**Kick-off: inline glue dispensing machine**

A rental firm wants a vision-guided machine that lays glue on parts as they ride past on a conveyor. It lends line equipment to electronics assemblers for a few weeks at a time. Its units get rolled about, leaned on and connected by people who have never seen them. We plan 120 a year, at a works cost of at most 9,000 euros each.

**The line**
- The belt passes the machine's front, from right to left as you face it. Nobody will take the line apart to bring the machine in or out.
- Parts lie at any angle in a strip 220 to 520 mm from the machine's face. The machine must find them itself.
- Glue faces lie 750 to 780 mm above the floor. The needle must also lift to 820 mm.
- The line supplies encoder, part sensor, handshake and guard signals on M12 plugs. Its light curtain guards the work area, and the machine mustn't run without it.

**The work**
- Cover 350 mm along the belt.
- Speeds: 1,000 mm/s along and across the belt, 400 mm/s up and down. The nozzle turns a full circle at 360 degrees/s.
- Carry 5 kg of customer tooling at the needle.
- Return to a taught point within 0.05 mm.
- Feed glues up to 50 Pa s from 2,600 ml cartridges.

**Site and handling**
- Single-phase 220 V, 1.5 kW at most; air at 6.5 bar.
- Indoors, 10 to 35 °C, two shifts a day.
- In use at most 1,500 wide, 1,600 deep at full reach and 1,900 high; 350 kg.
- Two people roll it through a 1,200 mm doorway; anything that stands out may come off first.
- 200 N by hand at the edge of the operator's screen must bend nothing for good.
- Electrics to EN 60204-1, emergency stop to EN ISO 13850.

Processes and suppliers are open.

# The design

## What the belt asks of the machine

The needle needs 350 mm along the belt (X), 300 across it (Y) and 70 upright (Z), all beyond the machine's own front. The hard case is full reach with 5 kg at the needle, while X starts or stops from 1,000 mm/s. For sizing I take these masses: saddle 11 kg, arm with Z body 15.5, head 4.6, tooling 5. X moves 36 kg.

## Reaching over a line that stays whole

| Choice | Taken | Weighed against | Why that loses |
|---|---|---|---|
| Support | Cantilever from a cabinet | Gantry over the belt | Needs a leg beyond 520 mm, on the belt's far side |
| Kinematics | Three linear axes | Jointed-arm robot | From 150 behind the face, the far corner is √(670² + 175²) = 690 mm away; a bought 5 kg robot of that reach takes too much of 9,000 euros |
| Order | X in the cabinet carries Y | Y carries X | Hangs a beam some 600 mm long over the belt |
| Y | The arm slides through a slot | Fixed arm, moving carriage | Always sticks out, also in a doorway |
| X, Y drive | 20 x 20 ball screw | Toothed belt, 100 mm a turn | The same motor peaks at 215 N: 6 m/s², so 84 mm to stop, where the screw needs 21; a gearbox adds cost and play |

## X: a flat bed in a welded frame

The frame is 18 pieces of 50 x 50 x 3 tube. Milling a welded frame of that size is dear, so only the bed is machined: a 19 mm steel plate, 800 x 322. Jack screws level it, then slotted shims and six M8 screws fix it.

Two size 20 profile rails lie 220 apart. At full reach the load tips forward with about 140 N m. That is 640 N on each rail, against 177 N from half the weight, so the rear carriages are pulled upward. Profile rails hold both ways.

A 400 W servo turns the screw at 1,000 / 20 x 60 = 3,000 rpm, its rated speed. Thrust is 2π x 0.9 x 1.27 / 0.020 = 359 N rated and 1,074 N peak. On 36 kg alone that gives 30 m/s²; with rotor and screw I expect to brake in about 21 mm. Limits therefore trip 25 mm before the buffers.

## Y: an arm on edge

The arm is a U extrusion, 100 high, with a size 15 rail on each lip. The four carriages stay on an upright on the saddle.

- Sag: I is about 4.0 x 10⁶ mm⁴, so 94 N acting 697 mm beyond the front carriage bends it 94 x 697³ / (3 x 69,000 x 4.0 x 10⁶) = 0.04 mm.
- Yaw when X brakes at 24 m/s²: (9.6 x 0.77 + 15.5 x 0.25) x 24 = 270 N m. Over the 150 mm carriage pitch that is 0.9 kN a carriage, plus 0.15 kN direct. Tooling 350 mm below the arm adds 5 x 24 x 0.35 / 0.082 / 2 = 0.26 kN. Carriages of this size are rated in kilonewtons. Gussets stiffen the upright against this push.

Y uses X's screw, bearings, housing and motor. One set of parts serves the cost aim, and gives both axes 402 mm between limits. The motor sits at the arm's rear, as a counterweight.

Neither axis has a brake, and a strap can slacken, so two index pins lock them for rolling. Both are reached through the front slot, and stay out when pulled and turned. X's drops from the saddle into a steel bracket on the bed, with X in its middle. Y's sits on a nose of the upright and enters the end plate, with the arm 2 mm short of its rear buffer. If someone starts the machine with a pin in, X's 1,074 N twists the bracket's leg to 1,074 x 34 / (50 x 4.76² / 3) = 97 MPa; S235 gives at about 136 in shear.

## Z and the turning nozzle

Z mustn't drop when power goes. A 12 x 5 screw needs 94 x 0.005 / 2π x 0.9 = 0.07 N m to hold head and tooling; the 100 W motor's brake holds 4.8 times that. A 10 mm lead would halve the margin. At 400 mm/s the motor runs at 4,800 rpm, past its rated 3,000 but below its 5,000 limit. Rated thrust is 362 N.

The nozzle turns on a hollow spindle, driven 3:1 by a toothed belt; at 360 degrees/s the stepper runs at 180 rpm. The belt carries 2 N m at the spindle. The load is mostly seal drag, still to be measured. A rotary union passes glue from the standing valve, which floats on two rubber mounts so that the union can follow the spindle.

## What 120 a year pays for

| Pieces | Material | Process | What it asks of the shape |
|---|---|---|---|
| Frame, mast | S235 tube | Saw, drill, weld | Straight cuts and mitres, vent holes |
| Bed | S235 plate | Milling, one set-up | All rail seats on one face |
| Covers, doors, niches | DC01, 1.5 mm | Laser, bend, some welding | Plain flanges |
| Floor, backplate | Galvanised DX51D | Laser, bend | Clinch nuts, no coating |
| Arm, Z body | 6063-T6 | Extrusion, then milling | Constant section; only rail seats, ends and holes cut |
| Saddle, upright, housings, head | 6061-T6 | Milling | Prismatic blocks |
| Spindle, nozzle, spacers | Stainless 303 | Turning | Spindle and nozzle drilled from both ends |
| Light | 5052-H32, acrylic | Laser, roll | Flat plates, rolled rim |
| Motion card | FR4 | Two-layer board | Plugs along two edges |

Stamping and casting tools don't pay at this volume. An extrusion die does: a solid blank for the arm weighs 16.5 kg, the section 5.7 kg.

Bought: servos and drives, screws, rails, PC, camera, touch monitor, valve, glue tank, switchgear, index pins, feet and castors.

## Finding the part, and feeding the glue

Camera and light hang upstream on a mast, 570 mm right of the needle's middle position, and the card counts the belt's encoder in between. The mast is 60 mm tube, bolted on so that it can come off for a doorway.

The tank stands in an outside niche, clear of the electrical bay, with a 90 mm lip that makes its foot a drip tray. A thick glue needs a wide hose, so it is 8 x 6. A stop vents all air behind the dump valve.

## Twelve lines through two chains

Motor, valve, sensor and earth leads, air and glue run through an X chain and then a Y chain, in four columns and three layers. Crossbars snap open, so one lead can be changed alone. Five M12 sockets on the right side take the line's plugs. A four-pole plug also enters the five-pole socket, so they need labels, which aren't drawn yet. With a stop button on the right alone, whoever stands at the left would have 1,000 mm of cabinet and a moving head between himself and it, so each side has one. Both buttons and the guard plug act in series, on both channels, on a safety relay, which drops two contactors, the Z brake's supply and the glue and air valves.

## Building and servicing

1. Weld and coat the frame; fit floor and wired backplate.
2. Hoist in and level the bed; fit X, the pin bracket, saddle and X chain.
3. Build the arm on the bench, screw it to the upright, and fit X's index pin and the Y chain.
4. Close the front; fit Z, then the head.
5. Fit sides, tank, roof and doors; bolt on the mast.

The bay opens by two lift-off doors. The roof lifts and then slides off to the left, past the standing mast.

## Check against the brief

- **Field:** met. Needle 190 to 592 mm out (asked: 220 to 520), 402 along the belt (350), 732 to 834 high (750 to 820), between limits.
- **Speeds:** met by motor speed; nozzle torque to be tested.
- **5 kg:** missed on the nozzle itself. Braking Y at about 31 m/s² puts 155 N on the tip and 155 x 170 / 23 = 1.1 kN on the spindle's lower bearing, more than its static rating of about 1 kN. That takes larger spindle bearings, or the buyer's yes to tooling on the head plate; there thrust and brake suffice, and the Z carriages are to be tested.
- **0.05 mm:** missed once the arm warms by more than 3 degrees after teaching; otherwise to be tested. Screws with clamped bearing pairs serve it. Heat doesn't: at full reach the aluminium between Y's fixed bearing and the needle grows 720 x 0.000023 = 0.017 mm a degree, so 3 degrees use it all up. A fixed point to re-zero the needle on must be added.
- **Finding parts:** to be tested. The camera hangs 260 mm out, so the strip's far edge is 260 off its axis at 634 mm distance. With the 8 mm lens that needs a sensor side of 2 x 260 x 8 / 634 = 6.6 mm, which the camera's order must name.
- **Glue:** to be tested. I estimate 50 mm³/s through the hose at 50 Pa s and 4 bar; a fine tip passes less. At 1,000 mm/s that lays 50 / 1,000 = 0.05 mm² of bead; the buyer must say what thick glues need.
- **Supply:** not shown yet. The limit is 1,500 / 220 = 6.8 A at a power factor of one; rectifiers draw more. At full thrust, X and Y reaching full speed together would peak at 2 x 1,074 N x 1 m/s / 0.9 = 2.4 kW, so the card ramps both up at 7 m/s². With rotor and screw they act like 1,074 / 24 = 45 and 1,074 / 31 = 35 kg. With motors and drives at 80% they then draw 80 x 7 x 1 / 0.9 / 0.8 = 0.78 kW. Z, sped up at its rated thrust, adds 0.2 and the 24 V supply at most 0.4: 1.38 kW in all. That is 8% under the limit on guessed efficiencies, so it must be metered, and the ramps lowered if it passes 1.5. The price is cycle time: full speed takes 0.14 s and 71 mm. Air enters at 6.5 bar and is regulated down.
- **Size, mass:** met. 1,389 wide of 1,500, as the left stop button stands 27 beyond the feet, 1,433 deep of 1,600 at full reach, 1,710 high of 1,900, 300 kg of 350.
- **Doorway, rolling:** doorway met, at about 980 of 1,200 mm, with the mast off and the arm pinned back, as X and Y have no brake. Rolling met by calculation: three 120 kg castors alone carry the machine, and with the arm pinned back it tips at over 14 degrees, against the 5 of a 1 in 12 ramp. Rolling over a sill is to be tested. The price is seven leads to unplug and draw out of the mast.
- **200 N at the screen:** met by calculation. 125 N m at the stalk's root gives about 50 MPa across its corners; S235 yields at 235. Welds to be tested.
- **Climate, two shifts:** to be tested. Two fans cool the bay.
- **Standards, guard:** standards to be tested. Without the guard plug the safety relay stays open. A stop cuts the drives' mains, so at full speed X can take 45 x 1² / 2 = 22 J into a 10 mm buffer. The drives' order must name a dynamic brake, and the run-out be measured.
- **Cost:** not costed; the parts list must be priced before release. The shared X and Y drive, the single machined bed and laser-cut covers serve it.

Weak spots:
- The head has no guard of its own; the buyer must confirm that the line's curtain covers its whole sweep.
- All twelve chain lanes are full, so tooling that needs its own lead has none. Whether any does is a question to the buyer, as it takes wider chains.
- With the arm out and 5 kg on it, I estimate that the machine tips at 17 degrees on its feet and 12 on its castors. Feet and inward-turned wheels stand 71 mm apart, so the centre of mass lies about 71 / (tan 17° - tan 12°) = 760 mm up. Pinning the arm back moves 25 kg by 450 mm and that centre by 25 x 450 / 300 = 38 mm, which raises the 12 degrees to over 14. Nothing forces people to set the pins before they let the machine down on its castors; a label beside the slot must tell them to, and the model has none yet.

To the buyer: the ramps are a setting of the card, not a part. No machine leaves the works until they are set and the labels for pins and sockets are on.

design.py (build123d, millimetres) builds the pieces and their assembly, and ends with product, the parts list, where each made piece names the folder of its shop programs. Its other words: bodies: what moves as one, the first standing still; joins: how the copies of a body hold; joints: a tree, each at 0 in the pose drawn; stops: copies that meet at the end of a range; loops: pins that close a linkage; couples: gears, screws, belts and cables; cables: drawn only; order: each copy with the way it comes from, and how far; show: about six seconds of the product at work; yearly: how many are made in a year; spec: the ratings, loads, sizes and flows of such a product; drives: what moves each axis; tools: tool points with their payload; unit: two parts of one bought reducer or screw. Part 1 of 5:

FILE: design.py
"""Inline CCD glue dispenser: a cabinet with a cantilever X-Y-Z head, a rotary nozzle and a vision mast."""

import math
from contextlib import contextmanager
from functools import cache
from typing import NamedTuple

from build123d import *


UP, DOWN, LEFT, RIGHT, FRONT, BACK = (0, 0, 1), (0, 0, -1), (-1, 0, 0), (1, 0, 0), (0, -1, 0), (0, 1, 0)
BOTH = (-1, 1)


def row(count, pitch, middle=0):
    return [middle + (k - (count - 1) / 2) * pitch for k in range(count)]


def about(size, middle=0):
    return middle - size / 2, middle + size / 2


# ---------------------------------------------------------------- sheet and tube stock
THIN, SKIN, STRIP, DECK, PLATE, THICK, SLAB = 1.21, 1.52, 1.9, 2.66, 3.04, 12.7, 19.05
TUBE, TUBE_WALL, TUBE_R = 50, 3, 6  # frame tube
BAR_W, BAR_T = 20, 10  # flat bar of jambs, stays and keeper

# ---------------------------------------------------------------- cabinet: origin on the floor under the middle of the front
WIDTH, DEPTH, HEIGHT, SKIRT = 1000, 750, 1305, 118
INNER = 470  # half the width between the side covers
GAP = 2  # shadow gap round the panels
PANEL_X = INNER - GAP
RECESS, SWEEP_R = 100, 30
KNEE = [(0, SKIRT), (0, 207), (RECESS, 318), (RECESS, 553), (0, 670)]
BROW = [(0, 1262), (50, HEIGHT)]
KNEE_TOP, SLOT_LOW, SLOT_HIGH, BAND_LOW = 742, 1020, 1144, 1207
HEM, DEEP_HEM, HEM_X = 20, 25, 446  # return flanges, cut back beside the jambs
LINTEL_HEM, LINTEL_EAR = 30, (440, 40)  # the flange stays 10 clear of the upright, and is deeper only at its screwed ends
STRIP_SEAM = 110  # where the two edge strips of a side cover meet
ROOF_FRONT, ROOF_LOW = 127, 1260
JAMB_X, JAMB_LOW = 458, 700
NICHE_Y, NICHE_Z, NICHE_DEEP = (435, 660), (267, 478), 90
GRILLE_Y, GRILLE_Z, GRILLE_SLOT, GRILLE_PITCH = (245, 593), (560, 215), (70, 5), 10
BUTTON_Y, BUTTON_Z, BUTTON_HOLE = 430, {"Stop": 1130, "Reset": 1060, "Start": 1000}, 22.3  # controls on the right side, which the monitor faces; a second stop button sits opposite, on the left
SOCKET_Y, SOCKET_Z, SOCKET_THREAD = {"Encoder": 510, "Part": 545, "Line": 580, "Guard": 615, "Network": 650}, 720, 16  # M12 sockets to the line, on the right side
TANK_Y, TANK_Z, TANK_DEEP, TANK_LIP = (175, 395), (190, 795), 172, 90  # the glue tank's niche in the right side, and the lip that makes its foot a drip tray
BOSS_D, BOSS_Y = 20, (200, 650)

# ---------------------------------------------------------------- frame
SIDE_X = INNER - TUBE / 2
SPAN = 2 * (INNER - TUBE)
BASE_Z, TOP_Z, DOOR_RAIL_Z = 150, HEIGHT - SKIN - TUBE / 2, 970
TOE_Y, FRONT_Y, REAR_Y = SKIN + TUBE / 2, RECESS + SKIN + TUBE / 2, DEPTH - SKIN - TUBE / 2
MID_Y, BED_REAR_Y, TOP_REAR_Y, TOP_END = 435, 395, 685, 718
FLOOR_Z = BASE_Z + TUBE / 2
UNDER_Z = BASE_Z - TUBE / 2 - THICK
POST_L = TOP_Z - BASE_Z - TUBE
BACK_Y, BACK_X, BACK_TOP = BED_REAR_Y + TUBE / 2, 400, 882
DOOR_W, DOOR_Z, DOOR_DEEP, HINGE_D, HINGE_Z = 416, (181, 942), 19.5, 10, (300, 820)
HINGE_X, HINGE_Y = 421.4, 752.5  # in the nook between door and post
LOCK_X, LOCK_Z, LOCK_D, LOCK_FLAT = 60, {"upper": 900, "lower": 222}, 19, 16
HATCH_Z = (DOOR_RAIL_Z - 15, ROOF_LOW - GAP)

# ---------------------------------------------------------------- feet and castors
FOOT_X, FOOT_Y, FOOT_D, FOOT_PAD, FOOT_STUD = 443, 45, 132, 10, 150
CASTOR_X, CASTOR_Y, CASTOR_H, CASTOR_D, CASTOR_TRAIL, CASTOR_HOLES = 300, 80, 108, 80, 36, (80, 60)
CORNER_X, CORNER_Y = (245, INNER), (3, 133)


class Guide(NamedTuple):
    """A profile rail and its block, to the catalogue."""
    width: float
    height: float
    waist: float
    pitch: float
    screw: int
    sink: float
    top: float
    gap: float
    block: tuple  # width, length of the steel, length over the seals
    holes: tuple  # along, across, depth


class Drive(NamedTuple):
    """A ball screw with its bearings, coupling and servo: the screw runs along +z from its shoulder, y points away from the seat."""
    d: float
    lead: float
    thread: float
    journal: tuple  # diameter, plain length, whole length
    stub: tuple  # drive end: diameter, length
    fixed: tuple  # bore, outside, width of each of the two bearings
    floating: tuple
    nut: tuple  # body, length behind the flange, flange, flats, bolt circle, screw, angle of the holes
    lock: float
    coupling: tuple  # diameter, from, to
    motor: tuple  # square, length, spigot, bolt circle, shaft, shaft length, screw
    flange: float  # the motor's face
    seat: float  # from the axis down to the seat
    retainer: tuple  # width, height, thickness, screw, screw pitch x, y
    buffer: float
    end: tuple  # the end support: from, to


RAIL_20 = Guide(20, 17.5, 14.6, 60, 5, 8.5, 30, 4.6, (44, 50.5, 77.5), (36, 32, 6))
RAIL_15 = Guide(15, 15, 11, 60, 4, 5.3, 28, 4.3, (34, 39.4, 61.4), (26, 26, 5))
RAIL_MINI = Guide(15, 10, 12.6, 40, 3, 4.5, 16, 4, (32, 26.7, 42.1), (20, 25, 4))
LONG = Drive(20, 20, 527, (15, 28, 40), (12, 20), (15, 32, 9), (15, 32, 9), (39, 37, 62, 46, 50, 5, 60), 25, (34, -84, -43),
             (60, 90, 50, 70, 14, 30, 5), -93, 33, (52, 52, 5, 4, 40, 40), 36, (524, 542))  # X and Y
SHORT = Drive(12, 5, 272, (10, 20, 36), (8, 15), (10, 26, 8), (8, 22, 7), (24, 30, 40, 30, 32, 4, 45), 18, (22, -66, -38),
              (40, 119, 30, 46, 8, 25, 4), -78, 34, (42, 34, 4, 3, 34, 24), 24, (269, 284))  # Z
NUT_FLANGE, BUFFER_T, LOCK_T, LEAD_IN = 10, 10, 8, 0.5
NIP, NUT_PLAY = 0.3, 0.5  # the bearing pair stands proud of its housing, so that the retainer clamps it; the nut finds its place in its bore
OVERRUN, Z_OVERRUN = 25, 4  # a limit trips so far before the buffer: from full speed with 5 kg, X brakes in 21, Y in 16 and Z in 2.5; the strokes are 402, 402 and 102
HOMING = 16  # home comes before the limit
HOUSING_W, HOUSING_TOP, WINDOW_W, WINDOW_Z, WINDOW_FLOOR, NUT_HOUSING = 60, 32, 40, (-81, -22), 10, (46, 36, 29)
DATUM_PLAY, LEDGE = 0.05, 3  # a datum rail lies in a groove so much wider than itself; the height of a shoulder that a block lies against

# ---------------------------------------------------------------- X axis
SEAT_Z, SEAT_DEEP, BED_X, BED_Y = 915, 2, 400, (103, 425)
BED_Z = SEAT_Z + SEAT_DEEP - SLAB
SHIM, JACK, JACK_OFF = 1, (8, 20), 15  # a jack screw beside each bolt levels the bed on the welded frame; then a slotted shim is slid under it
BED_EYES = [(-300, 320), (300, 320)]  # M8, for lifting eyes
BED_RAIL_Z = BED_Z - SHIM - THICK - TUBE / 2
BED_BOLT_X, BED_BOLT_Y, BED_PAD = (-370, 0, 370), (117, 404), 34
X_RAIL_Y, X_RAIL_L, X_MIDDLE, X_BLOCK_PITCH = (150, 370), 720, -35, 180
X_TRAVEL, X_NUT, X_SENSOR_Y = 226, 251, 198
X_AXIS = Location(Plane((236, 260, SEAT_Z + LONG.seat), (0, -1, 0), (-1, 0, 0)))
BED_SEATS = [(X_RAIL_Y[0], RAIL_20.width + DATUM_PLAY), (X_AXIS.position.Y, HOUSING_W + 6), (X_RAIL_Y[1], RAIL_20.width + 1)]  # the front rail is the datum
SADDLE_Z, SADDLE_T, SADDLE_X, SADDLE_Y = 1005, 15, (-160, 90), (40, 400)
SADDLE = Pos(0, 0, SADDLE_Z)
RISER_H = SADDLE_Z - SADDLE_T - SEAT_Z - RAIL_20.top
X_FLAG = (-35, 30, 63)  # middle, width, drop

# ---------------------------------------------------------------- Y axis
ARM_X, ARM_Z, ARM_H, ARM_LEG, ARM_BASE, ARM_LIP = -12, 1078, 100, 18, 10, 39
ARM_Y, ARM_VOID, Y_SHOULDER = (-70, 660), (-25, 24, 8), 495  # the void of each leg
Y_AXIS = Location(Plane((ARM_X, Y_SHOULDER, ARM_Z), (0, 0, 1), (0, -1, 0)))
Y_RANGE, Y_NUT = (-392, 60), 417  # at the rear buffer the Z body stays a finger's 25 from the front
Y_RAIL_L, Y_RAIL_MIDDLE, Y_BLOCK_Y, Y_RAIL_OFF = 670, 320, (80, 230), (ARM_H - ARM_LEG) / 2
Y_SEAT_DEEP, Y_SEATS = 1.5, [about(RAIL_15.width + DATUM_PLAY, -Y_RAIL_OFF), (ARM_H / 2 - ARM_LEG - 2, ARM_H / 2)]  # the lower rail is the datum
Y_COVER_W, Y_COVER_SLOT, Y_WINGS = 44, (47, 7), (62, 42)  # the strip over the screw leaves gaps of 10, and runs through a slot in the nut's housing
UPRIGHT_T, UPRIGHT_Y, UPRIGHT_H = 15, (40, 280), 160
UPRIGHT_X = (ARM_X - ARM_LIP - RAIL_15.top - UPRIGHT_T, ARM_X - ARM_LIP - RAIL_15.top)
LEDGE_Z = ARM_Z - Y_RAIL_OFF - RAIL_15.block[0] / 2 - SADDLE_Z  # the lower blocks stand on it
GUSSET_Y, GUSSET_T, GUSSET = (110, 267), 12, [(0, 0), (-58, 0), (-16, 104), (-16, 158), (0, 158)]
END_PLATE_X, END_PLATE_T = (-76, 31), 15
PIN_HOLE, PIN_THREAD, PIN_NOSE = 8.5, 16, 28  # two index pins lock X and Y for rolling: the holes they enter, their M16 x 1.5, and the height of the upright's nose
ARM_FACE, ARM_TOP = ARM_X + LONG.seat + ARM_BASE, ARM_Z + ARM_H / 2
Y_SENSOR_X, SENSOR_FACE = -26, (-9, 8)  # the sensing face lies toward the arm's nearer end: place, diameter
Y_FLAG, Y_FLAG_Z = (44, 80), ARM_TOP + 8.5  # a flat target 2 above the sensors; each trips when the edge reaches the middle of its face, and the limits stay covered to the buffer
Y_SENSOR_Y = [Y_FLAG[0] - SENSOR_FACE[0] - Y_RANGE[1] + OVERRUN + home for home in (0, 34)] + [Y_FLAG[1] + SENSOR_FACE[0] - Y_RANGE[0] - OVERRUN]

# ---------------------------------------------------------------- Z axis
Z_X, Z_SHOULDER, Z_W, Z_WALL, Z_BASE, Z_SIDE = -6, 1174, 65, 4, 8, 16
Z_BACK = -SHORT.seat - Z_BASE
Z_AXIS = Location(Plane((Z_X, ARM_Y[0] - END_PLATE_T + Z_BACK, Z_SHOULDER), (1, 0, 0), (0, 0, -1)))
Z_RANGE, Z_NUT = (-42, 68), 92
Z_STEP, Z_FRONT, Z_CAP_FRONT, Z_WINDOW = -31, 18, 22, (44, -67, -33)
Z_INSIDE = Z_W - 2 * Z_WALL - 0.4
Z_COVER_W, Z_RAIL_L, Z_RAIL_MIDDLE, Z_BLOCKS = 37, 220, 150, (52, 100)
Z_SEAT = -SHORT.seat - 1  # the rail lies in a milled groove
Z_NUT_ROOM, Z_KEY_HOLE = (28, -19), (5.5, -24)  # room for the socket round the lock nut, and the key's way to its locking screw
SLIDER_W, SLIDER_L, SLIDER_FRONT, SLIDER_WING = 55, 125, 24, 23.25
Z_SENSOR_Y, Z_FLAG = -12, (121, 142)  # the flag's edges above the head base

# ---------------------------------------------------------------- head: origin on the needle's axis, on top of the head base
NEEDLE_X, NEEDLE_Y, HEAD_Z, TIP = 20, -225, 927, -157
HEAD = Pos(NEEDLE_X, NEEDLE_Y, HEAD_Z)
Z_SENSOR_Z = [Z_SHOULDER - HEAD_Z - z for z in (Z_FLAG[1] + Z_RANGE[1] - Z_OVERRUN, Z_FLAG[1] + Z_RANGE[1] - Z_OVERRUN - HOMING, Z_FLAG[0] + Z_RANGE[0] + Z_OVERRUN)]
HEAD_BACK, HEAD_PLATE_T, HEAD_PLATE_X, HEAD_PLATE_H = 74, 10, (-97, 45), 155
HEAD_FRONT = HEAD_BACK - HEAD_PLATE_T
HEAD_BASE_T, HEAD_BASE_X, HEAD_NOSE, GUARD_LOW = 12, (-100, 45), -42, -43
TOOL_HOLES = [(x, z + dz) for x in (-78, 26) for z in (101, 136) for dz in (-9, 0, 9)]
HOSE_X, HOSE_SLOTS = (9.5, 20.5), ((3, 30), (98, 146))
VALVE_W, VALVE_Z, VALVE_HOLES, VALVE_SINK = 40, (76, 98, 116, 155), (28, 82), 3.5
MOUNT_D, MOUNT_H, MOUNT_PLATE, MOUNT_STUD, MOUNT_NUT = 15, 15, 1.5, 10, 4  # the valve floats on two rubber mounts, so that the rotary union follows the spindle
BRACKET_X, BRACKET_Z, BRACKET_FRONT, BRACKET_WING = (-22, 8), (6, 135), VALVE_W / 2 + MOUNT_H, (70, 94)
BELT_PITCH, BELT_TEETH, SMALL_TEETH, LARGE_TEETH, BELT_CENTRES, PULLEY_TOP = 3, 84, 20, 60, 63.09, -14  # HTD 3M
PULLEY_FLANGE, PULLEY_FACE, PULLEY_HUB = 1.2, 10.3, 7.5
STEPPER_W, STEPPER_L, STEPPER_HOLES, STEPPER_SPIGOT, STEPPER_FLANGE = 56.4, 76, 47.14, 38.1, 5  # NEMA 23
STEPPER_SLIDE, NUT_SLOT = (-2, 8), (8.3, 5.5)  # out to tension the belt, in to take it off; width and depth of the slots that hold its nuts
R_BEARING, CARTRIDGE_D, CARTRIDGE_FLANGE, CARTRIDGE_TOP = (12, 21, 5), 28, (44, 4), 16
SPINDLE_Z, SPINDLE_COLLAR, SPINDLE_BORE, SPINDLE_FLAT = (-59, 23), 14.5, 5.5, (-35, -26, 5.5)
SPINDLE_FLANGE, SPANNER_FLATS = (25, 17, 20), (-56, -48, 10)  # the vane's flange; flats to hold against the nozzle's spanner
SEAL = (8.2, 11.5, 1)  # DIN 7603 A 8 x 11.5, at each joint of the glue's way
NOZZLE_Z, VANE_Z = SPINDLE_Z[0] - SEAL[2], SPINDLE_FLANGE[2]
NOZZLE_L, NOZZLE_D, NOZZLE_COLLAR, NOZZLE_THREAD, NOZZLE_FLATS = 55, 9, (13, 8), 11, 11
NOZZLE_BORE, NOZZLE_STEP, NOZZLE_RELIEF = 4.2, -21, (6.4, 0.7, 2.7)  # the upper bore and its end; the thread's relief, above the land that centres the seal
VANE_R, VANE_T, VANE_CIRCLE = 24, THIN, 18.6

CHAIN_W, CHAIN_H, CHAIN_PITCH, CHAIN_WALL, CHAIN_PIN, CHAIN_PLAY = 40, 25, 30, 2, 8, 0.1
CHAIN_INSIDE = CHAIN_W - 4 * CHAIN_WALL - 2 * CHAIN_PLAY
CHAIN_LINKS, CHAIN_BEND, CHAIN_STOP = 14, 5, 40  # links in a chain, hinges in its bend, and the most that a hinge turns
CHAIN_RISE = sum(CHAIN_PITCH * math.sin(k * math.pi / CHAIN_BEND) for k in range(CHAIN_BEND))
CHAIN_END, CHAIN_END_W, CHAIN_END_HOLES, CHAIN_COMB = (13, 27), 58, 47, 45  # an end bracket's block, from its pin; its tie comb ends so far out
X_CHAIN = Location(Plane((-30, 500, SADDLE_Z - CHAIN_H / 2 - CHAIN_RISE), RIGHT, UP))  # the first pin, on the tray; the last hangs under the saddle's arm or bridge
Y_CHAIN = Location(Plane((64, 380, SADDLE_Z + UPRIGHT_H - CHAIN_H / 2 - CHAIN_RISE), BACK, UP))
CHAINS = {"X": (X_CHAIN, 5, "frame", 1), "Y": (Y_CHAIN, 2, "arm", -1)}  # first pin, links that lie on the tray, the tray's body, and which way the axis rolls it
HARNESS_X, CLIP_EAR, LEAD_Z = -125, 24, (1093, 1087)  # where the harness crosses the saddle; where the Y motor's two leads lie on the arm
RISER_X, RISER_Z, RISER_T = (387, 447), (900, 1190), 25

# ---------------------------------------------------------------- mast, light and monitor
MAST_X, MAST_Y, MAST_TURN, MAST_TUBE, MAST_FOOT, MAST_FOOT_T, MAST_BOLTS = 370, 215, -40, 60, 104, 9.53, 76
MAST_SEAT, MAST_NOTCH = HEIGHT - SKIN, MAST_FOOT + 4  # the foot stands on the frame's pad, in an open notch of the roof
MAST_Z, MAST_REACH, BEAM_L, BEAM_WALL, MAST_HOLE = 1525, 389, 430, 5, 36
MAST = Pos(MAST_X, MAST_Y, MAST_Z) * Rot(0, 0, MAST_TURN)
KNEE_TURN = 90 + MAST_TURN
BEAM = MAST * Pos(MAST_REACH, 0, 0) * Rot(0, 0, -KNEE_TURN)
STALK_AT, STALK_TURN, STALK_TUBE, STALK_WALL, STALK_L, MONITOR_TURN = 70, 62, 40, 2, 360, 7
STALK = MAST * Pos(STALK_AT, MAST_TUBE / 2, 0) * Rot(0, 0, STALK_TURN - MAST_TURN)
VESA_T, VESA_RISE, MONITOR_RISE, MONITOR_SIZE = 4.76, 5, 38, (465, 285, 16)
VESA = STALK * Pos(STALK_L, 0, VESA_RISE) * Rot(0, 0, MONITOR_TURN - STALK_TURN) * Location(Plane.YZ)
LIGHT_SIZE, LIGHT_R, LIGHT_HOLE = (525, 490, 30), 35, 100
LIGHT = Pos(590, -260, 1408)
CROSS_Y, CROSS_X, CROSS = 60, (-92, 105), 30
BEAM_UNDER = MAST_Z - MAST_TUBE / 2 - LIGHT.position.Z
BEAM_LEFT = BEAM.position.X - MAST_TUBE / 2 - LIGHT.position.X
HANGER = [(0, 0), (62, 0), (62, 28), (54, 28), (34, BEAM_UNDER - 8), (34, BEAM_UNDER), (0, BEAM_UNDER)]
CAMERA_W, CAMERA_Z = 40, (48, 100)
LAMP = Pos(-405, 190, HEIGHT)

# ---------------------------------------------------------------- electrical bay: origin on the backplate's face, x to the left, y up
BAY = Location(Plane((0, BACK_Y + DECK, 0), (-1, 0, 0), (0, 1, 0)))
DRIVE_X, DRIVE_Y, DRIVE_SIZE = (10, 90, 170), 735, (42, 150, 130)
STEP_DRIVER_AT, SUPPLY_AT, FILTER_AT = (270, 720), (-230, 440), (330, 440)
CARD_AT, CARD_SIZE, CARD_T, CARD_POST = (-200, 730), (220, 130), 2.4, 12
CARD_HOLES = [(x, y) for x in (-105, 0, 105) for y in (-60, 60)]
CARD_LIFT = CARD_POST - DECK
CARD_PORTS = {name: (x, y) for y, ports in (
    (-52, {"USB": 91, "line": 66, "X sensors": 42, "part": 27, "encoder": 13, "stop": -13, "air": -26, "start": -37, "valve": -48, "tank": -59, "lamp": -70, "trigger": -81, "light": -93}),
    (52, {"R drive": 87, "Z drive": 64, "Y drive": 41, "X drive": 18, "hub": -20, "R sensor": -42, "supply": -92})) for name, x in ports.items()}
TRUNK_Y, TRUNK_L, TRUNK_W, TRUNK_PITCH = 590, 760, 60, 20
DIN_X, DIN_Y, DIN_L = 80, 460, 340
BREAKER_X, TERMINAL_X, CONTACTOR_X, RELAY_X, BRAKE_RELAY_X = 220, 140, (60, 10), -40, -80
EARTH_AT, STUD_X = (370, 350), 350
PC, PC_PLUGS = Pos(-230, 590, FLOOR_Z + DECK), dict(zip(("supply", "card", "camera", "picture", "touch", "network"), row(6, 32)))
TANK_NICHE = Location(Plane((WIDTH / 2 - TANK_DEEP, sum(TANK_Y) / 2, sum(TANK_Z) / 2), BACK, RIGHT))
TANK = Pos(WIDTH / 2 - TANK_DEEP / 2 - 1, sum(TANK_Y) / 2, TANK_Z[0] + SKIN) * Rot(0, 0, 90)  # with 300 free above it, to draw the cartridge
DUMP, TANK_HOLE = TANK_NICHE * Pos(88, 150, SKIN) * Rot(0, 0, 90), TANK_NICHE * Pos(75, 268, SKIN)
NICHE = Location(Plane((NICHE_DEEP - WIDTH / 2, sum(NICHE_Y) / 2, sum(NICHE_Z) / 2), (0, -1, 0), (-1, 0, 0)))
AIR_HOLE_D, LED_HOLE_D, LEAD_HOLE_D = 16, 12, 25  # the last passes an HDMI or USB 3 plug; its grommet is slit, and goes in after
REGULATOR_AT, AIR_HOLE_AT, ISOLATOR_AT, INLET_AT = (45, 10), (-10, 65), (-60, 40), (-60, -55)
INLET_CUT, INLET_TABS = (27.5, 32), [(-7, 3, -32), (7, 3, -32), (0, 7, -32)]  # IEC 60320 C14, snap-in
INLET_BOOT = (25.6, 29.8)  # its mouth

# ---------------------------------------------------------------- screws
PITCH = {3: 0.5, 4: 0.7, 5: 0.8, 6: 1, 8: 1.25, 20: 2.5}
CORE = {3: 2.5, 4: 3.3, 5: 4.2, 6: 5, 8: 6.8, 20: 17.5}
CLEAR = {3: 3.4, 4: 4.5, 5: 5.5, 6: 6.6, 8: 9}
COUNTERBORE = {3: 6.2, 4: 7.8, 5: 9.5, 6: 11, 8: 14.5}
CAP_HEAD = {3: (5.5, 2.5), 4: (7, 3), 5: (8.5, 4), 6: (10, 5), 8: (13, 6)}  # ISO 4762: head, key
BUTTON_HEAD = {3: (5.7, 1.65, 2), 4: (7.6, 2.2, 2.5), 5: (9.5, 2.75, 3), 6: (10.5, 3.3, 4)}  # ISO 7380: head, height, key
CLINCH, STANDOFF_D = {4: (5.4, 7.9), 5: (6.4, 8.7)}, {3: 4.2, 4: 7.1}  # a clinch nut's hole and body
RIVET_NUT = (7, 4.3, 9.8)  # M5, small countersunk head: its hole, and where its thread begins and ends once it is set
DOWEL_TIGHT, DOWEL_SLIP, SEAT_TIGHT = -0.02, 0.02, 0.01


class Screws(NamedTuple):
    """A set of screws: each seat is the place under a head, and grip is what lies between it and the thread."""
    m: int
    length: float
    grip: float
    seats: list
    head: str = "Cap"

    def into(self, frame):
        return self._replace(seats=[frame.inverse() * s for s in self.seats])

    def out_of(self, frame):
        return self._replace(seats=[frame * s for s in self.seats])


def facing(way, points):
    return [Location(Plane(p, z_dir=way)) for p in points]


def grid(dx, dy, z=0, at=(0, 0)):
    return [(at[0] + i * dx / 2, at[1] + j * dy / 2, z) for i in BOTH for j in BOTH]


def each(places, s):
    return s._replace(seats=[p * seat for p in places for seat in s.seats])


def rail_screws(g, length, screw):
    return Screws(g.screw, screw, g.height - g.sink, facing(UP, [(x, 0, g.height - g.sink) for x in row(int((length - 12) // g.pitch) + 1, g.pitch)]))


def block_screws(g, blocks, grip, screw):
    return Screws(g.screw, screw, grip, [b * s for b in blocks for s in facing(UP, grid(*g.holes[:2], g.top + grip))])


def motor_screws(d, corners):
    off = d.motor[3] / math.sqrt(2)
    return Screws(d.motor[6], 14, 6, facing(DOWN, [grid(off, off, d.flange - 6)[k] for k in corners]))


def retainer_screws(d):
    return Screws(d.retainer[3], 12, d.retainer[2], facing(UP, grid(*d.retainer[4:], d.retainer[2])))


def nut_screws(d):
    a = math.radians(d.nut[6])
    return Screws(d.nut[5], 20, NUT_FLANGE, facing(DOWN, grid(d.nut[4] * math.cos(a), d.nut[4] * math.sin(a), -NUT_FLANGE)))


def sensor_screws(places, pitch, grip, length):
    return Screws(3, length, grip, [p * Pos(s * pitch / 2, 0, grip) for p in places for s in BOTH], "Button")


def chain_turns(axis, rolled=0):
    """Each link's turn from the one before, when the bend has rolled on by so many links."""
    return [180 / CHAIN_BEND * (0 <= k - CHAINS[axis][1] - rolled < CHAIN_BEND) for k in range(CHAIN_LINKS)]


def chain_pins(axis):
    """Where each link begins, and where the last one ends."""
    at, pins = CHAINS[axis][0], []
    for turn in chain_turns(axis):
        pins.append(at * Rot(0, -turn, 0))
        at = pins[-1] * Pos(CHAIN_PITCH, 0, 0)
    return pins + [at]


def chain_end_screws(side):
    return Screws(4, 30, CHAIN_H, facing(UP, [(side * sum(CHAIN_END) / 2, y, CHAIN_H / 2) for y in about(CHAIN_END_HOLES)]))


# cabinet
CORNERS = [Pos(0, DEPTH * rear, UNDER_Z + THICK / 2) * Rot(180 * rear, 180 * left, 0) for rear in (0, 1) for left in (0, 1)]
FEET = [Pos(s * FOOT_X, y, 0) for y in (FOOT_Y, DEPTH - FOOT_Y) for s in BOTH]
CASTORS = [Pos(s * CASTOR_X, y, UNDER_Z) for y in (CASTOR_Y, DEPTH - CASTOR_Y) for s in BOTH]
CASTOR_SCREWS = Screws(8, 14, 3, facing(DOWN, grid(*CASTOR_HOLES, -3)))
TOE_SCREWS = Screws(5, 12, SKIN, facing(FRONT, [(x, 0, 144) for x in row(3, 412)]), "Button")
RECESS_SCREWS = Screws(5, 12, SKIN, facing(FRONT, [(s * SIDE_X, RECESS, 436) for s in BOTH]), "Button")
KNEE_SCREWS = Screws(5, 8, SKIN, facing(FRONT, [(s * JAMB_X, 0, 721) for s in BOTH]), "Button")
FRONT_SCREWS = Screws(6, 10, SKIN, facing(FRONT, [(s * JAMB_X, 0, z) for s in BOTH for z in (765, 999)]), "Button")
LINTEL_SCREWS = Screws(5, 8, SKIN, facing(UP, [(s * JAMB_X, 32, SLOT_HIGH + SKIN) for s in BOTH]), "Button")
BROW_SCREWS = Screws(4, 8, 2 * SKIN, facing(DOWN, [(x, 12, BAND_LOW - SKIN) for x in row(4, 270)]), "Button")
BAND_SCREWS = Screws(5, 12, SKIN, facing(UP, [(x, FRONT_Y - 10, HEIGHT) for x in row(3, 380)]), "Button")
ROOF_SCREWS = Screws(5, 12, SKIN, facing(UP, [(x, y, HEIGHT) for x in row(3, 290) for y in (FRONT_Y + 11, TOP_REAR_Y)]), "Button")
HATCH_SCREWS = Screws(5, 12, SKIN, facing(BACK, [(s * SIDE_X, DEPTH, z) for s in BOTH for z in (1020, 1225)] + [(0, DEPTH, DOOR_RAIL_Z)]), "Button")
BOSSES = [(y, z) for y in BOSS_Y for z in (BASE_Z, BED_RAIL_Z, TOP_Z)]
SIDE_SCREWS = {s: Screws(6, 12, SKIN, facing((s, 0, 0), [(s * WIDTH / 2, y, z) for y, z in BOSSES]), "Button") for s in BOTH}
FANS = facing(RIGHT, [(SKIN - WIDTH / 2, y, GRILLE_Z[0]) for y in GRILLE_Y])
FAN_W, FAN_T, FAN_HOLES = 92, 25, 82.5
FAN_SCREWS = Screws(4, 10, SKIN, [f * s for f in FANS for s in facing(DOWN, grid(FAN_HOLES, FAN_HOLES, -SKIN))], "Button")
FLOOR_SCREWS = Screws(5, 12, DECK, facing(UP, [(x, y, FLOOR_Z + DECK) for x in row(2, 700) for y in (TOE_Y + 12, REAR_Y - 12)]), "Button")
BACK_FOOT_SCREWS = Screws(5, 16, 2 * DECK, facing(UP, [(x, MID_Y + 9, FLOOR_Z + 2 * DECK) for x in row(3, 360)]), "Button")
BACK_TOP_SCREWS = Screws(5, 12, DECK, facing(BACK, [(x, BACK_Y + DECK, BED_RAIL_Z) for x in (-360, -200)]), "Button")
X_TRAY_SCREWS = Screws(5, 16, 2 * DECK, facing(BACK, [(x, BACK_Y + 2 * DECK, BED_RAIL_Z) for x in (-40, 160, 360)]), "Button")
RISER_SCREWS = Screws(5, 16, 3, facing(FRONT, [(435, FRONT_Y - TUBE / 2 - 3, z) for z in (RISER_Z[0] - 12, RISER_Z[1] + 12)]), "Button")
MAST_BASE = Pos(MAST_X, MAST_Y, MAST_SEAT)
MAST_SCREWS = Screws(8, 20, MAST_FOOT_T, facing(UP, grid(MAST_BOLTS, MAST_BOLTS, MAST_FOOT_T)))
MAST_DOWELS = facing(UP, [(s * 18, s * 44, 0) for s in BOTH])
MAST_SLOT = (8, 6 + DOWEL_SLIP)  # one dowel sets the foot's place; the other only its turn, in a slot that points at the first
LAMP_SCREWS = Screws(4, 10, 3 + SKIN, facing(UP, [(0, s * 26, 3) for s in BOTH]), "Button").out_of(LAMP)
# electrical bay
DRIVES = [BAY * Pos(x, DRIVE_Y, 0) for x in DRIVE_X]
EARS = {"drive": (0, 81), "step driver": (0, 65), "supply": (114, 0), "filter": (0, 48)}


def ear_screws(kind):
    return Screws(4, 8, 2, facing(UP, [(s * EARS[kind][0], s * EARS[kind][1], 2) for s in BOTH]), "Button")


BAY_UNITS = [*(("drive", p) for p in DRIVES), ("step driver", BAY * Pos(*STEP_DRIVER_AT)), ("supply", BAY * Pos(*SUPPLY_AT)), ("filter", BAY * Pos(*FILTER_AT))]
BAY_SCREWS = Screws(4, 8, 2, [p * s for kind, p in BAY_UNITS for s in ear_screws(kind).seats], "Button")
TRUNK_SCREWS = Screws(4, 8, 2, facing(UP, [(x, 0, 2) for x in row(3, 340)]), "Button")
DIN_SCREWS = Screws(4, 8, 1, facing(UP, [(x, 0, 1) for x in row(2, DIN_L - 20)]), "Button")
TRUNK, DIN, CARD = BAY * Pos(0, TRUNK_Y), BAY * Pos(DIN_X, DIN_Y), BAY * Pos(*CARD_AT, CARD_LIFT)
CARD_SCREWS = Screws(3, 8, CARD_T, facing(UP, [(x, y, CARD_T) for x, y in CARD_HOLES]), "Button")
EARTH_SCREW, MAIN_EARTH = Screws(5, 8, 1.8, [Pos(0, 0, 1.8)], "Button"), BAY * Pos(*EARTH_AT) * Rot(0, 0, 90)
STUDS = {name: Location(Plane(at, lug, way)) for name, at, lug, way in (  # welded earth studs, masked when the piece is coated
    ("frame", (TUBE - INNER, 560, BED_RAIL_Z), DOWN, RIGHT), ("left cover", (NICHE.position.X, 500, 300), UP, RIGHT), ("right cover", (WIDTH / 2 - SKIN, 560, 450), UP, LEFT),
    ("left door", (-360, DEPTH - SKIN, 640), DOWN, FRONT), ("right door", (360, DEPTH - SKIN, 640), DOWN, FRONT),
    ("Knee panel", (-STUD_X, RECESS + SKIN, 400), LEFT, BACK), ("Front panel", (-STUD_X, SKIN, 800), LEFT, BACK), ("Lintel", (-STUD_X, SKIN, 1175), LEFT, BACK),
    ("Band", (-STUD_X, SKIN, 1230), LEFT, BACK), ("Roof", (-STUD_X, 400, HEIGHT - SKIN), LEFT, DOWN), ("Rear hatch", (-STUD_X, DEPTH - SKIN, 1200), LEFT, FRONT))}
PC_SCREWS = Screws(5, 8, 2, facing(UP, grid(250, 120, 2)), "Button")
TANK_SCREWS = Screws(5, 12, 6, facing(UP, grid(130, 130, 6)), "Button")
SOLENOID_SCREWS = Screws(4, 25, 18, facing(UP, [(s * 17.5, 0, 18) for s in BOTH]))
TANK_NICHE_NUTS = [TANK_SCREWS.out_of(TANK), SOLENOID_SCREWS.out_of(DUMP)]
SOCKETS = dict(zip(SOCKET_Y, facing(RIGHT, [(WIDTH / 2, y, SOCKET_Z) for y in SOCKET_Y.values()])))
BACKPLATE_NUTS = [BAY_SCREWS, TRUNK_SCREWS.out_of(TRUNK), DIN_SCREWS.out_of(DIN), EARTH_SCREW.out_of(MAIN_EARTH)]
REGULATOR_SCREWS = Screws(4, 10, SKIN, facing(DOWN, [(REGULATOR_AT[0] + s * 14, REGULATOR_AT[1], -SKIN) for s in BOTH]), "Button")
# X axis
BED_SCREWS = Screws(8, 30, SLAB + SHIM, facing(UP, [(x, y, BED_Z + SLAB) for x in BED_BOLT_X for y in BED_BOLT_Y]))
BED_JACKS = facing(UP, [(x, y + s * JACK_OFF, BED_Z - SHIM + JACK[1]) for x in BED_BOLT_X for y, s in zip(BED_BOLT_Y, (1, -1))])
X_RAILS = [Pos(X_MIDDLE, y, SEAT_Z) for y in X_RAIL_Y]
X_RAIL_SCREWS = rail_screws(RAIL_20, X_RAIL_L, 20)
X_BLOCKS = [r * Pos(s * X_BLOCK_PITCH / 2, 0, 0) for r in X_RAILS for s in BOTH]
X_BLOCK_SCREWS = block_screws(RAIL_20, X_BLOCKS, RISER_H + 10, 60)
RISERS, RISER_DOWEL = [b * Pos(0, 0, RAIL_20.top) for b in X_BLOCKS], Pos(0, 0, RISER_H)
HOUSING_SCREWS = Screws(5, 18, WINDOW_FLOOR, facing(BACK, [(s * 12, WINDOW_FLOOR - LONG.seat, z) for s in BOTH for z in (-73, -30)]))
HOUSING_DOWELS = facing(BACK, [(0, -LONG.seat, z) for z in (-64, -39)])
SUPPORT_SCREWS = Screws(5, 55, 46, facing(BACK, [(s * 23, 46 - LONG.seat, sum(LONG.end) / 2) for s in BOTH]))
SUPPORT_DOWELS = facing(FRONT, [(s * 10, -LONG.seat, sum(LONG.end) / 2) for s in BOTH])  # driven in from behind
Y_COVER_SCREWS = [Screws(3, 8, PLATE, facing(BACK, [(s * 14, HOUSING_TOP + PLATE, z) for s in BOTH]), "Button") for z in (WINDOW_Z[1] / 2, sum(LONG.end) / 2)]
X_NUT_TOP, Y_NUT_TOP = SADDLE_Z - SADDLE_T - SEAT_Z - LONG.seat, ARM_LIP + RAIL_15.top
CARRY_SCREWS = {top: Screws(6, 18, 8, facing(BACK, [(s * 15, top + 8, z) for s in BOTH for z in (9, 27)])) for top in (X_NUT_TOP, Y_NUT_TOP)}
X_NUT_AT, Y_NUT_AT, Z_NUT_AT = X_AXIS * Pos(0, 0, X_NUT), Y_AXIS * Pos(0, 0, Y_NUT), Z_AXIS * Pos(0, 0, Z_NUT)
X_LIMIT = X_TRAVEL - OVERRUN + X_FLAG[1] / 2
X_SENSORS = [Pos(X_FLAG[0] + x, X_SENSOR_Y, BED_Z + SLAB) * Rot(0, 0, 90) for x in (-X_LIMIT, HOMING - X_LIMIT, X_LIMIT)]
X_SENSOR_SCREWS = sensor_screws(X_SENSORS, 19, 6, 12)
X_FLAG_SCREWS = Screws(4, 8, SKIN, facing(DOWN, [(X_FLAG[0] + s * 8, X_SENSOR_Y + 14, -SADDLE_T - SKIN) for s in BOTH]), "Button")
X_CHAIN_ARM_SCREWS = Screws(5, 12, PLATE, facing(UP, [(x, SADDLE_Y[1] - 14, PLATE) for x in (-58, -2)]))
# chains
PINS = {axis: chain_pins(axis) for axis in CHAINS}
TRAY_END_SCREWS = {axis: chain_end_screws(-1).out_of(pins[0]) for axis, pins in PINS.items()}
SADDLE_END_SCREWS = {axis: chain_end_screws(1).out_of(pins[-1]) for axis, pins in PINS.items()}
X_SHELF, Y_SHELF = (at.position.Z - CHAIN_H / 2 for at in (X_CHAIN, Y_CHAIN))
CLIP_SCREW = Screws(4, 8, CHAIN_WALL, [Pos(0, CLIP_EAR, CHAIN_WALL)], "Button")
TRAY_CLIPS = [Pos(Y_CHAIN.position.X, y, Y_SHELF) * Rot(0, 0, -90) for y in (-20, 100, 200)]
BRIDGE_CLIPS = [Pos(HARNESS_X, y, SADDLE_Z + UPRIGHT_H + PLATE) * Rot(0, 0, -90) for y in (200, 350)]
LEAD_CLIPS = [Location(Plane((ARM_FACE, y, sum(LEAD_Z) / 2), BACK, RIGHT)) for y in (420, 610)]
LEAD_CLIP_SCREW = Screws(4, 8, CHAIN_WALL, [Pos(0, 14, CHAIN_WALL)], "Button")
# saddle and upright
UPRIGHT_MID = sum(UPRIGHT_X) / 2
UPRIGHT_SCREWS = Screws(6, 20, 8, facing(DOWN, [(UPRIGHT_MID, y, -8) for y in (55, 115, 195, 265)]))
UPRIGHT_DOWELS = facing(UP, [(UPRIGHT_MID, y, 0) for y in (135, 175)])
X_PIN = facing(UP, [(-135, 64, 0)])[0]  # locks X in its middle
Y_PIN = facing(LEFT, [(UPRIGHT_X[0], ARM_Y[0] - END_PLATE_T / 2 + Y_RANGE[1] - 2, ARM_Z - SADDLE_Z)])[0]  # locks the arm 2 before its rear buffer
PIN_BRACKET_SCREWS = Screws(5, 12, VESA_T, facing(UP, [(X_PIN.position.X + s * 17, 115, SEAT_Z + SEAT_DEEP + VESA_T) for s in BOTH]), "Button")
GUSSETS = [Pos(UPRIGHT_X[0], y, 0) for y in GUSSET_Y]
GUSSET_FOOT_SCREW = Screws(6, 20, 8, facing(DOWN, [(-35, 0, -8)]))
GUSSET_SIDE_SCREWS = Screws(5, 16, 9, facing(RIGHT, [(9, 0, z) for z in (73, 148)]))
Y_RAILS = [Location(Plane((ARM_X - ARM_LIP, Y_RAIL_MIDDLE, ARM_Z + s * Y_RAIL_OFF), (0, 1, 0), LEFT)) for s in BOTH]
Y_RAIL_SCREWS = rail_screws(RAIL_15, Y_RAIL_L, 18)
Y_BLOCKS = [r * Pos(y - Y_RAIL_MIDDLE, 0, 0) for r in Y_RAILS for y in Y_BLOCK_Y]
Y_BLOCK_SCREWS = block_screws(RAIL_15, Y_BLOCKS, 9.6, 14)
BRIDGE_SCREWS = Screws(5, 12, PLATE, facing(UP, [(UPRIGHT_MID, y, UPRIGHT_H + PLATE) for y in (170, 255)]))
Y_FLAG_SCREWS = Screws(4, 8, SKIN, facing(RIGHT, [(UPRIGHT_X[1] + SKIN, y, 148) for y in row(2, 20, sum(Y_FLAG) / 2)]), "Button")
# arm
END_PLATE_SCREWS = Screws(6, 20, 8, facing(FRONT, [(x, ARM_Y[0] - 8, ARM_Z + s * (Y_RAIL_OFF - 1)) for x in (-43.5, 22) for s in BOTH]))
ARM_DOWELS = facing(FRONT, [(ARM_FACE - ARM_BASE / 2, ARM_Y[0], ARM_Z + s * 28) for s in BOTH])
Y_TRAY_SCREWS = Screws(4, 8, SKIN, facing(RIGHT, [(ARM_FACE + SKIN, y, ARM_Z - Y_RAIL_OFF) for y in row(4, 200, 285)]), "Button")
Y_SENSORS = [Pos(Y_SENSOR_X, y, ARM_TOP) * Rot(0, 0, turn) for y, turn in zip(Y_SENSOR_Y, (90, 90, -90))]
FLAT_SENSOR_SCREWS = sensor_screws([Pos(4, 0, 0)], 10, 4, 10)
Y_SENSOR_SCREWS = each(Y_SENSORS, FLAT_SENSOR_SCREWS)
HUB = Pos(-2, -42, ARM_TOP) * Rot(0, 0, 90)
ARM_STUD = Pos(1, 300, ARM_TOP) * Rot(0, 0, -90)
HUB_SCREWS = sensor_screws([HUB], 36, 4, 10)
# Z unit, in its drive's frame
Z_BODY_SCREWS = Screws(5, 18, Z_BASE, facing(BACK, [(s * 22.5, -SHORT.seat, Z_SHOULDER - ARM_Z + dz) for s in BOTH for dz in (-22, 22)]))
Z_BODY_DOWELS = facing(BACK, [(-22.5, Z_BACK, Z_SHOULDER - ARM_Z + dz) for dz in (-40, 40)])
Z_HOUSING_SCREWS = Screws(4, 12, 3.5, facing(FRONT, [(s * 21, Z_BACK + 4.5, z) for s in BOTH for z in (-24, -8)]))
Z_END_SCREWS = Screws(4, 12, 3.5, facing(FRONT, [(s * 21, Z_BACK + 4.5, sum(SHORT.end) / 2) for s in BOTH]))
Z_RAIL = Location(Plane((0, Z_SEAT, Z_RAIL_MIDDLE), (0, 0, 1), BACK))
Z_RAIL_SCREWS = rail_screws(RAIL_MINI, Z_RAIL_L, 12)
Z_BLOCK_AT = [Z_RAIL * Pos(Z_NUT + z - Z_RAIL_MIDDLE, 0, 0) for z in Z_BLOCKS]
Z_BLOCK_SCREWS = block_screws(RAIL_MINI, Z_BLOCK_AT, 8.6, 12)
Z_COVER_SCREWS = [Screws(3, 6, STRIP, facing(BACK, [(s * 14, Z_FRONT + STRIP, z) for s in BOTH]), "Button") for z in (-24, sum(SHORT.end) / 2)]
Z_SENSORS = [Location(Plane((-Z_W / 2, Z_SENSOR_Y, z), (0, 1, 0), LEFT)) for z in Z_SENSOR_Z]
Z_SENSOR_SCREWS = sensor_screws(Z_SENSORS, 19, 6, 10)
SLIDER_SCREWS = Screws(4, 14, 5.5, facing(BACK, [(s * SLIDER_WING, SLIDER_FRONT + 5.5, Z_NUT + z) for s in BOTH for z in (22, 66, 112)]))
SLIDER_DOWELS = facing(BACK, [(-SLIDER_WING, SLIDER_FRONT, Z_NUT + z) for z in (40, 92)])
# head
HEAD_BASE_SCREWS = Screws(5, 20, HEAD_BASE_T, facing(DOWN, [(x, HEAD_BACK - HEAD_PLATE_T / 2, -HEAD_BASE_T) for x in (-88, -30, 35)]))
HEAD_BASE_DOWELS = facing(DOWN, [(x, HEAD_BACK - HEAD_PLATE_T / 2, 0) for x in (-74, 0)])
STEPPER = Pos(-BELT_CENTRES, 0, 0)
STEPPER_SCREWS = Screws(5, 18, STEPPER_FLANGE + HEAD_BASE_T - NUT_SLOT[1], facing(UP, grid(STEPPER_HOLES, STEPPER_HOLES, STEPPER_FLANGE))).out_of(STEPPER)


def stepper_slot(at, width, more=0):
    """Its sizes in x and y, and the radius of its ends."""
    x, y, _ = at.position
    return (x + STEPPER_SLIDE[0] - width / 2 - more, x + STEPPER_SLIDE[1] + width / 2 + more), about(width, y), width / 2 - 0.05


CARTRIDGE_SCREWS = Screws(3, 12, CARTRIDGE_FLANGE[1], facing(UP, grid(25.5, 25.5, CARTRIDGE_FLANGE[1])))
GUARD_SCREWS = Screws(3, 8, THIN, facing(FRONT, [(x, HEAD_NOSE - THIN, -6) for x in (-84, 28)]) + facing(LEFT, [(HEAD_BASE_X[0] - THIN, y, -6) for y in (-12, 50)])
                      + facing(RIGHT, [(HEAD_BASE_X[1] + THIN, y, -6) for y in (-12, 50)]), "Button")
BRACKET_SCREWS = Screws(5, 20, 12, facing(FRONT, [(sum(BRACKET_X) / 2, HEAD_FRONT - 12, z) for z in (56, 118)]))
MOUNTS = facing(FRONT, [(x, BRACKET_FRONT, VALVE_HOLES[1]) for x in about(VALVE_HOLES[0])])
VALVE_SCREWS = Screws(4, 40, VALVE_W - VALVE_SINK, [m * Pos(0, 0, MOUNT_H + VALVE_W - VALVE_SINK) for m in MOUNTS])
VANE = Pos(0, 0, VANE_Z) * Rot(0, 0, -90)
VANE_SCREWS = Screws(3, 4, VANE_T, [Rot(0, 0, s * 120) * Pos(VANE_CIRCLE / 2, 0, VANE_T) for s in BOTH], "Button")
R_SENSOR = Location(Plane((0, BRACKET_FRONT, VANE_Z + VANE_T / 2), UP, FRONT))
R_SENSOR_SCREWS = sensor_screws([R_SENSOR], 19, 6, 12)
SOLENOID = Location(Plane((TOOL_HOLES[-1][0], HEAD_BACK, 118.5), UP, BACK))
Z_FLAG_SCREWS = Screws(4, 10, DECK, facing(BACK, [(TOOL_HOLES[0][0], HEAD_BACK + DECK, z) for _, z in TOOL_HOLES[1:3]]), "Button")  # below the blade, open to the key
# light, in its own frame
VESA_SCREWS = Screws(4, 12, VESA_T, facing(DOWN, grid(100, 100)), "Button")
CROSS_SCREWS = Screws(5, 18, 12, facing(DOWN, [(BEAM_LEFT + MAST_TUBE / 2 + s * 11, CROSS_Y, BEAM_UNDER - 12) for s in BOTH]))
HANGERS = [Pos(CROSS_X[1], CROSS_Y, 0), Pos(CROSS_X[0], CROSS_Y, 0) * Rot(0, 0, 180)]
HANGER_TOP_SCREWS = Screws(5, 30, 20, facing(RIGHT, [(20, s * 7.5, BEAM_UNDER - 17) for s in BOTH]))
HANGER_FOOT_SCREWS = Screws(6, 16, PLATE, facing(DOWN, [(x, 0, -PLATE) for x in (14, 46)]), "Button")
CAMERA_PLATE_SCREWS = Screws(5, 18, 12, facing(LEFT, [(BEAM_LEFT - 12, y, BEAM_UNDER + MAST_TUBE / 2) for y in (-25, 25)]))
CAMERA_SCREWS = Screws(4, 16, 11, facing(RIGHT, [(CAMERA_W / 2 + 11, s * 10, 66) for s in BOTH]))
DIMMER, LED_EXIT = Pos(-44, 125, 0), Pos(16, 120, 0)
BEAM_EXIT, STALK_EXIT = facing(FRONT, [(55, -MAST_TUBE / 2, 0)])[0], facing(DOWN, [(STALK_L - 90, 0, -STALK_TUBE / 2)])[0]
DIMMER_SCREWS = Screws(4, 8, 2, facing(UP, [(0, s * 44, 2) for s in BOTH]), "Button")
DIFFUSER_T, LIGHT_POST, LED_L, LED_Y = 3, 25, 420, (-200, -140, -85, 95, 145, 200)
DIFFUSER_X, DIFFUSER_Y = (row(3, side / 2 - 25) for side in LIGHT_SIZE[:2])  # a post at each corner and in the middle of each side
DIFFUSER_SCREWS = Screws(4, 8, DIFFUSER_T, facing(DOWN, [(x, y, -LIGHT_POST - DIFFUSER_T) for x in DIFFUSER_X for y in DIFFUSER_Y if x or y]), "Button")


# ================================================================ features
CUT = Mode.SUBTRACT
ON, UNDER = (Align.CENTER, Align.CENTER, Align.MIN), (Align.CENTER, Align.CENTER, Align.MAX)


def block(x, y, z, mode=Mode.ADD):
    with Locations((min(x), min(y), min(z))):
        Box(abs(x[1] - x[0]), abs(y[1] - y[0]), abs(z[1] - z[0]), align=Align.MIN, mode=mode)


def rod(d, z, at=(0, 0), mode=Mode.ADD):
    with Locations((*at, min(z))):
        Cylinder(d / 2, abs(z[1] - z[0]), align=ON, mode=mode)


def hexagon(flats, z):
    with BuildSketch(Plane.XY.offset(min(z))) as face:
        RegularPolygon(flats / 2, 6, major_radius=False)
    extrude(face.sketch, abs(z[1] - z[0]))


def pocket(plane, x, y, radius, depth, mode=CUT):
    with BuildSketch(plane) as face:
        with Locations((sum(x) / 2, sum(y) / 2)):
            RectangleRounded(abs(x[1] - x[0]), abs(y[1] - y[0]), radius)
    extrude(face.sketch, -depth, mode=mode)


def drill(seats, d, depth, start=0):
    with Locations(*[s * Pos(0, 0, -start) for s in seats]):
        Cylinder(d / 2, depth, align=UNDER, mode=CUT)


def bore(seat, d, depth):
    """A seat for a bearing, spigot or rivet nut, with its lead-in."""
    drill([seat], d, depth)
    with Locations(seat):
        Cone(d / 2, d / 2 + LEAD_IN, LEAD_IN, align=UNDER, mode=CUT)


def clearance(s, sink=0):
    drill(s.seats, CLEAR[s.m], s.grip)
    if sink:
        drill(s.seats, COUNTERBORE[s.m], sink, -sink)


def tap(s, through=None):
    """The thread for a set of screws: through a wall, or blind with its core drilled on."""
    depth = through or s.length - s.grip + 2
    drill(s.seats, s.m, depth, s.grip)
    if not through:
        drill(s.seats, CORE[s.m], depth + 3 * PITCH[s.m], s.grip)


def dowel_holes(seats, d, depth, upper=False):
    drill(seats, d + (DOWEL_SLIP if upper else DOWEL_TIGHT), depth, -depth if upper else 0)


def sheet_holes(s, t):
    """For the clinch nuts of a set of screws."""
    drill(s.seats, CLINCH[s.m][0], t, s.grip)

def bent(plane, line, t, radius, span, mode=Mode.ADD):
    """A bent sheet: line is one face, the metal lies on its right; radius is the inner one, or one for each bend."""
    points = [Vector(*p) for p in line]
    ways = [(b - a).normalized() for a, b in zip(points, points[1:])]
    right = [Vector(w.Y, -w.X) for w in ways]
    other = [p + (a + b) * (t / (1 + a.dot(b))) for p, a, b in zip(points, right[:1] + right, right + right[-1:])]
    radii = radius if isinstance(radius, list) else [radius] * len(points)
    with BuildSketch() as section:
        Polygon(*(other + points[::-1]), align=None)
        for k, (a, b, r) in enumerate(zip(ways, ways[1:], radii), 1):
            turns_right = a.cross(b).Z < 0
            for corner, outer in ((points[k], turns_right), (other[k], not turns_right)):
                fillet(section.vertices().sort_by_distance(corner)[0], r + t * outer)
    extrude(plane.offset(min(span)) * section.sketch, abs(span[1] - span[0]), dir=plane.z_dir, mode=mode)


def sweeps(line, t=SKIN):
    """Inner radii that give the outside of a panel the same radius as the side covers."""
    ways = [Vector(*b) - Vector(*a) for a, b in zip(line, line[1:])]
    return [SWEEP_R - t * (a.cross(b).Z < 0) for a, b in zip(ways, ways[1:])]


def pan(x, y, deep, t):
    """A tray whose floor lies on z = 0, with flanges up."""
    bent(Plane.XZ, [(x[1], deep), (x[1], 0), (x[0], 0), (x[0], deep)], t, t, (-y[0] - 2 * t, -y[1] + 2 * t))
    bent(Plane.YZ, [(y[1], deep), (y[1], 0), (y[0], 0), (y[0], deep)], t, t, (x[0] + 2 * t, x[1] - 2 * t))


def box_tube(w, h, wall, r, x):
    with BuildSketch(Plane.YZ.offset(x[0])) as section:
        RectangleRounded(w, h, r)
        RectangleRounded(w - 2 * wall, h - 2 * wall, r - wall, mode=CUT)
    extrude(section.sketch, x[1] - x[0])


def mitre(x, across=0, up=0, keep=Keep.BOTTOM):
    split(bisect_by=Plane((x, 0, 0), z_dir=(1, -math.tan(math.radians(across)), -math.tan(math.radians(up)))), keep=keep)


def ring(bore_d, d, z):
    with BuildPart() as part:
        rod(d, z)
        rod(bore_d, z, mode=CUT)
    return part.part


# ================================================================ frame
def along_y(x, y0, y1, z):
    return Pos(x, (y0 + y1) / 2, z) * Rot(0, 0, 90)


def upright_at(x, y):
    return Pos(x, y, FLOOR_Z + POST_L / 2) * Rot(0, -90, 0)


FRAME = {  # length, places, the screws whose rivet nuts it takes
    "Base side rail": (DEPTH - 2 * SKIN, [along_y(s * SIDE_X, 0, DEPTH, BASE_Z) for s in BOTH], []),
    "Toe rail": (SPAN, [Pos(0, TOE_Y, BASE_Z)], [TOE_SCREWS, FLOOR_SCREWS]),
    "Base middle rail": (SPAN, [Pos(0, MID_Y, BASE_Z)], [BACK_FOOT_SCREWS]),
    "Base rear rail": (SPAN, [Pos(0, REAR_Y, BASE_Z)], [FLOOR_SCREWS]),
    "Front post left": (POST_L, [upright_at(-SIDE_X, FRONT_Y)], [RECESS_SCREWS]),
    "Front post right": (POST_L, [upright_at(SIDE_X, FRONT_Y)], [RECESS_SCREWS, RISER_SCREWS]),
    "Rear post": (POST_L, [upright_at(s * SIDE_X, REAR_Y) for s in BOTH], [HATCH_SCREWS]),
    "Waist rail": (REAR_Y - FRONT_Y - TUBE, [along_y(s * SIDE_X, FRONT_Y, REAR_Y, BED_RAIL_Z) for s in BOTH], []),
    "Bed front rail": (SPAN, [Pos(0, FRONT_Y, BED_RAIL_Z)], []),
    "Bed rear rail": (SPAN, [Pos(0, BED_REAR_Y, BED_RAIL_Z)], [BACK_TOP_SCREWS, X_TRAY_SCREWS]),
    "Door rail": (SPAN, [Pos(0, REAR_Y, DOOR_RAIL_Z)], [HATCH_SCREWS]),
    "Top side rail": (TOP_END - FRONT_Y + TUBE / 2, [along_y(s * SIDE_X, FRONT_Y - TUBE / 2, TOP_END, TOP_Z) for s in BOTH], []),
    "Top front rail": (SPAN, [Pos(0, FRONT_Y, TOP_Z)], [BAND_SCREWS, ROOF_SCREWS]),
    "Top rear rail": (SPAN, [Pos(0, TOP_REAR_Y, TOP_Z)], [ROOF_SCREWS]),
}


def rivet_nuts(name):
    """Their seats on the tube, in its own frame."""
    length, places, screws = FRAME[name]
    seats = [seat * Pos(0, 0, -s.grip) for s in screws for seat in s.into(places[0]).seats]
    return [seat for seat in seats if abs(seat.position.X) < length / 2 and max(abs(seat.position.Y), abs(seat.position.Z)) < TUBE / 2 + 0.01]


def frame_tube(name):
    length = FRAME[name][0]
    with BuildPart() as tube:
        box_tube(TUBE, TUBE, TUBE_WALL, TUBE_R, about(length))
        for seat in rivet_nuts(name):
            bore(seat, RIVET_NUT[0], TUBE_WALL)
        if name == "Base side rail":  # room for the studs of the feet
            drill(facing(DOWN, [(s * (DEPTH / 2 - FOOT_Y), 0, -TUBE / 2) for s in BOTH]), 25, TUBE_WALL)
        else:  # vent for welding and the oven
            drill(facing(DOWN, [(length / 2 - 60, 0, -TUBE / 2)]), 5.5, TUBE_WALL)
    return tube.part


@cache
def make_base_side_rail():
    return frame_tube("Base side rail")


def make_toe_rail():
    return frame_tube("Toe rail")


def make_base_middle_rail():
    return frame_tube("Base middle rail")


def make_base_rear_rail():
    return frame_tube("Base rear rail")


def make_front_post_left():
    return frame_tube("Front post left")


def make_front_post_right():
    return frame_tube("Front post right")


@cache
def make_rear_post():
    return frame_tube("Rear post")


@cache
def make_waist_rail():
    return frame_tube("Waist rail")


def make_bed_front_rail():
    return frame_tube("Bed front rail")


def make_bed_rear_rail():
    return frame_tube("Bed rear rail")


def make_door_rail():
    return frame_tube("Door rail")


@cache
def make_top_side_rail():
    return frame_tube("Top side rail")


def make_top_front_rail():
    return frame_tube("Top front rail")


def make_top_rear_rail():
    return frame_tube("Top rear rail")


@cache
def make_corner_plate():
    with BuildPart() as plate:
        pocket(Plane.XY.offset(THICK / 2), CORNER_X, CORNER_Y, 8, THICK, Mode.ADD)
        drill(facing(UP, [(FOOT_X, FOOT_Y, THICK / 2)]), 20, THICK)
        tap(CASTOR_SCREWS.out_of(CASTORS[1]).into(CORNERS[0]), THICK)
    return plate.part


@cache
def make_bed_pad():
    with BuildPart() as pad:
        block(about(BED_PAD), (-11, BED_PAD - 11), (0, THICK))
        rod(8, (0, THICK), mode=CUT)
    return pad.part
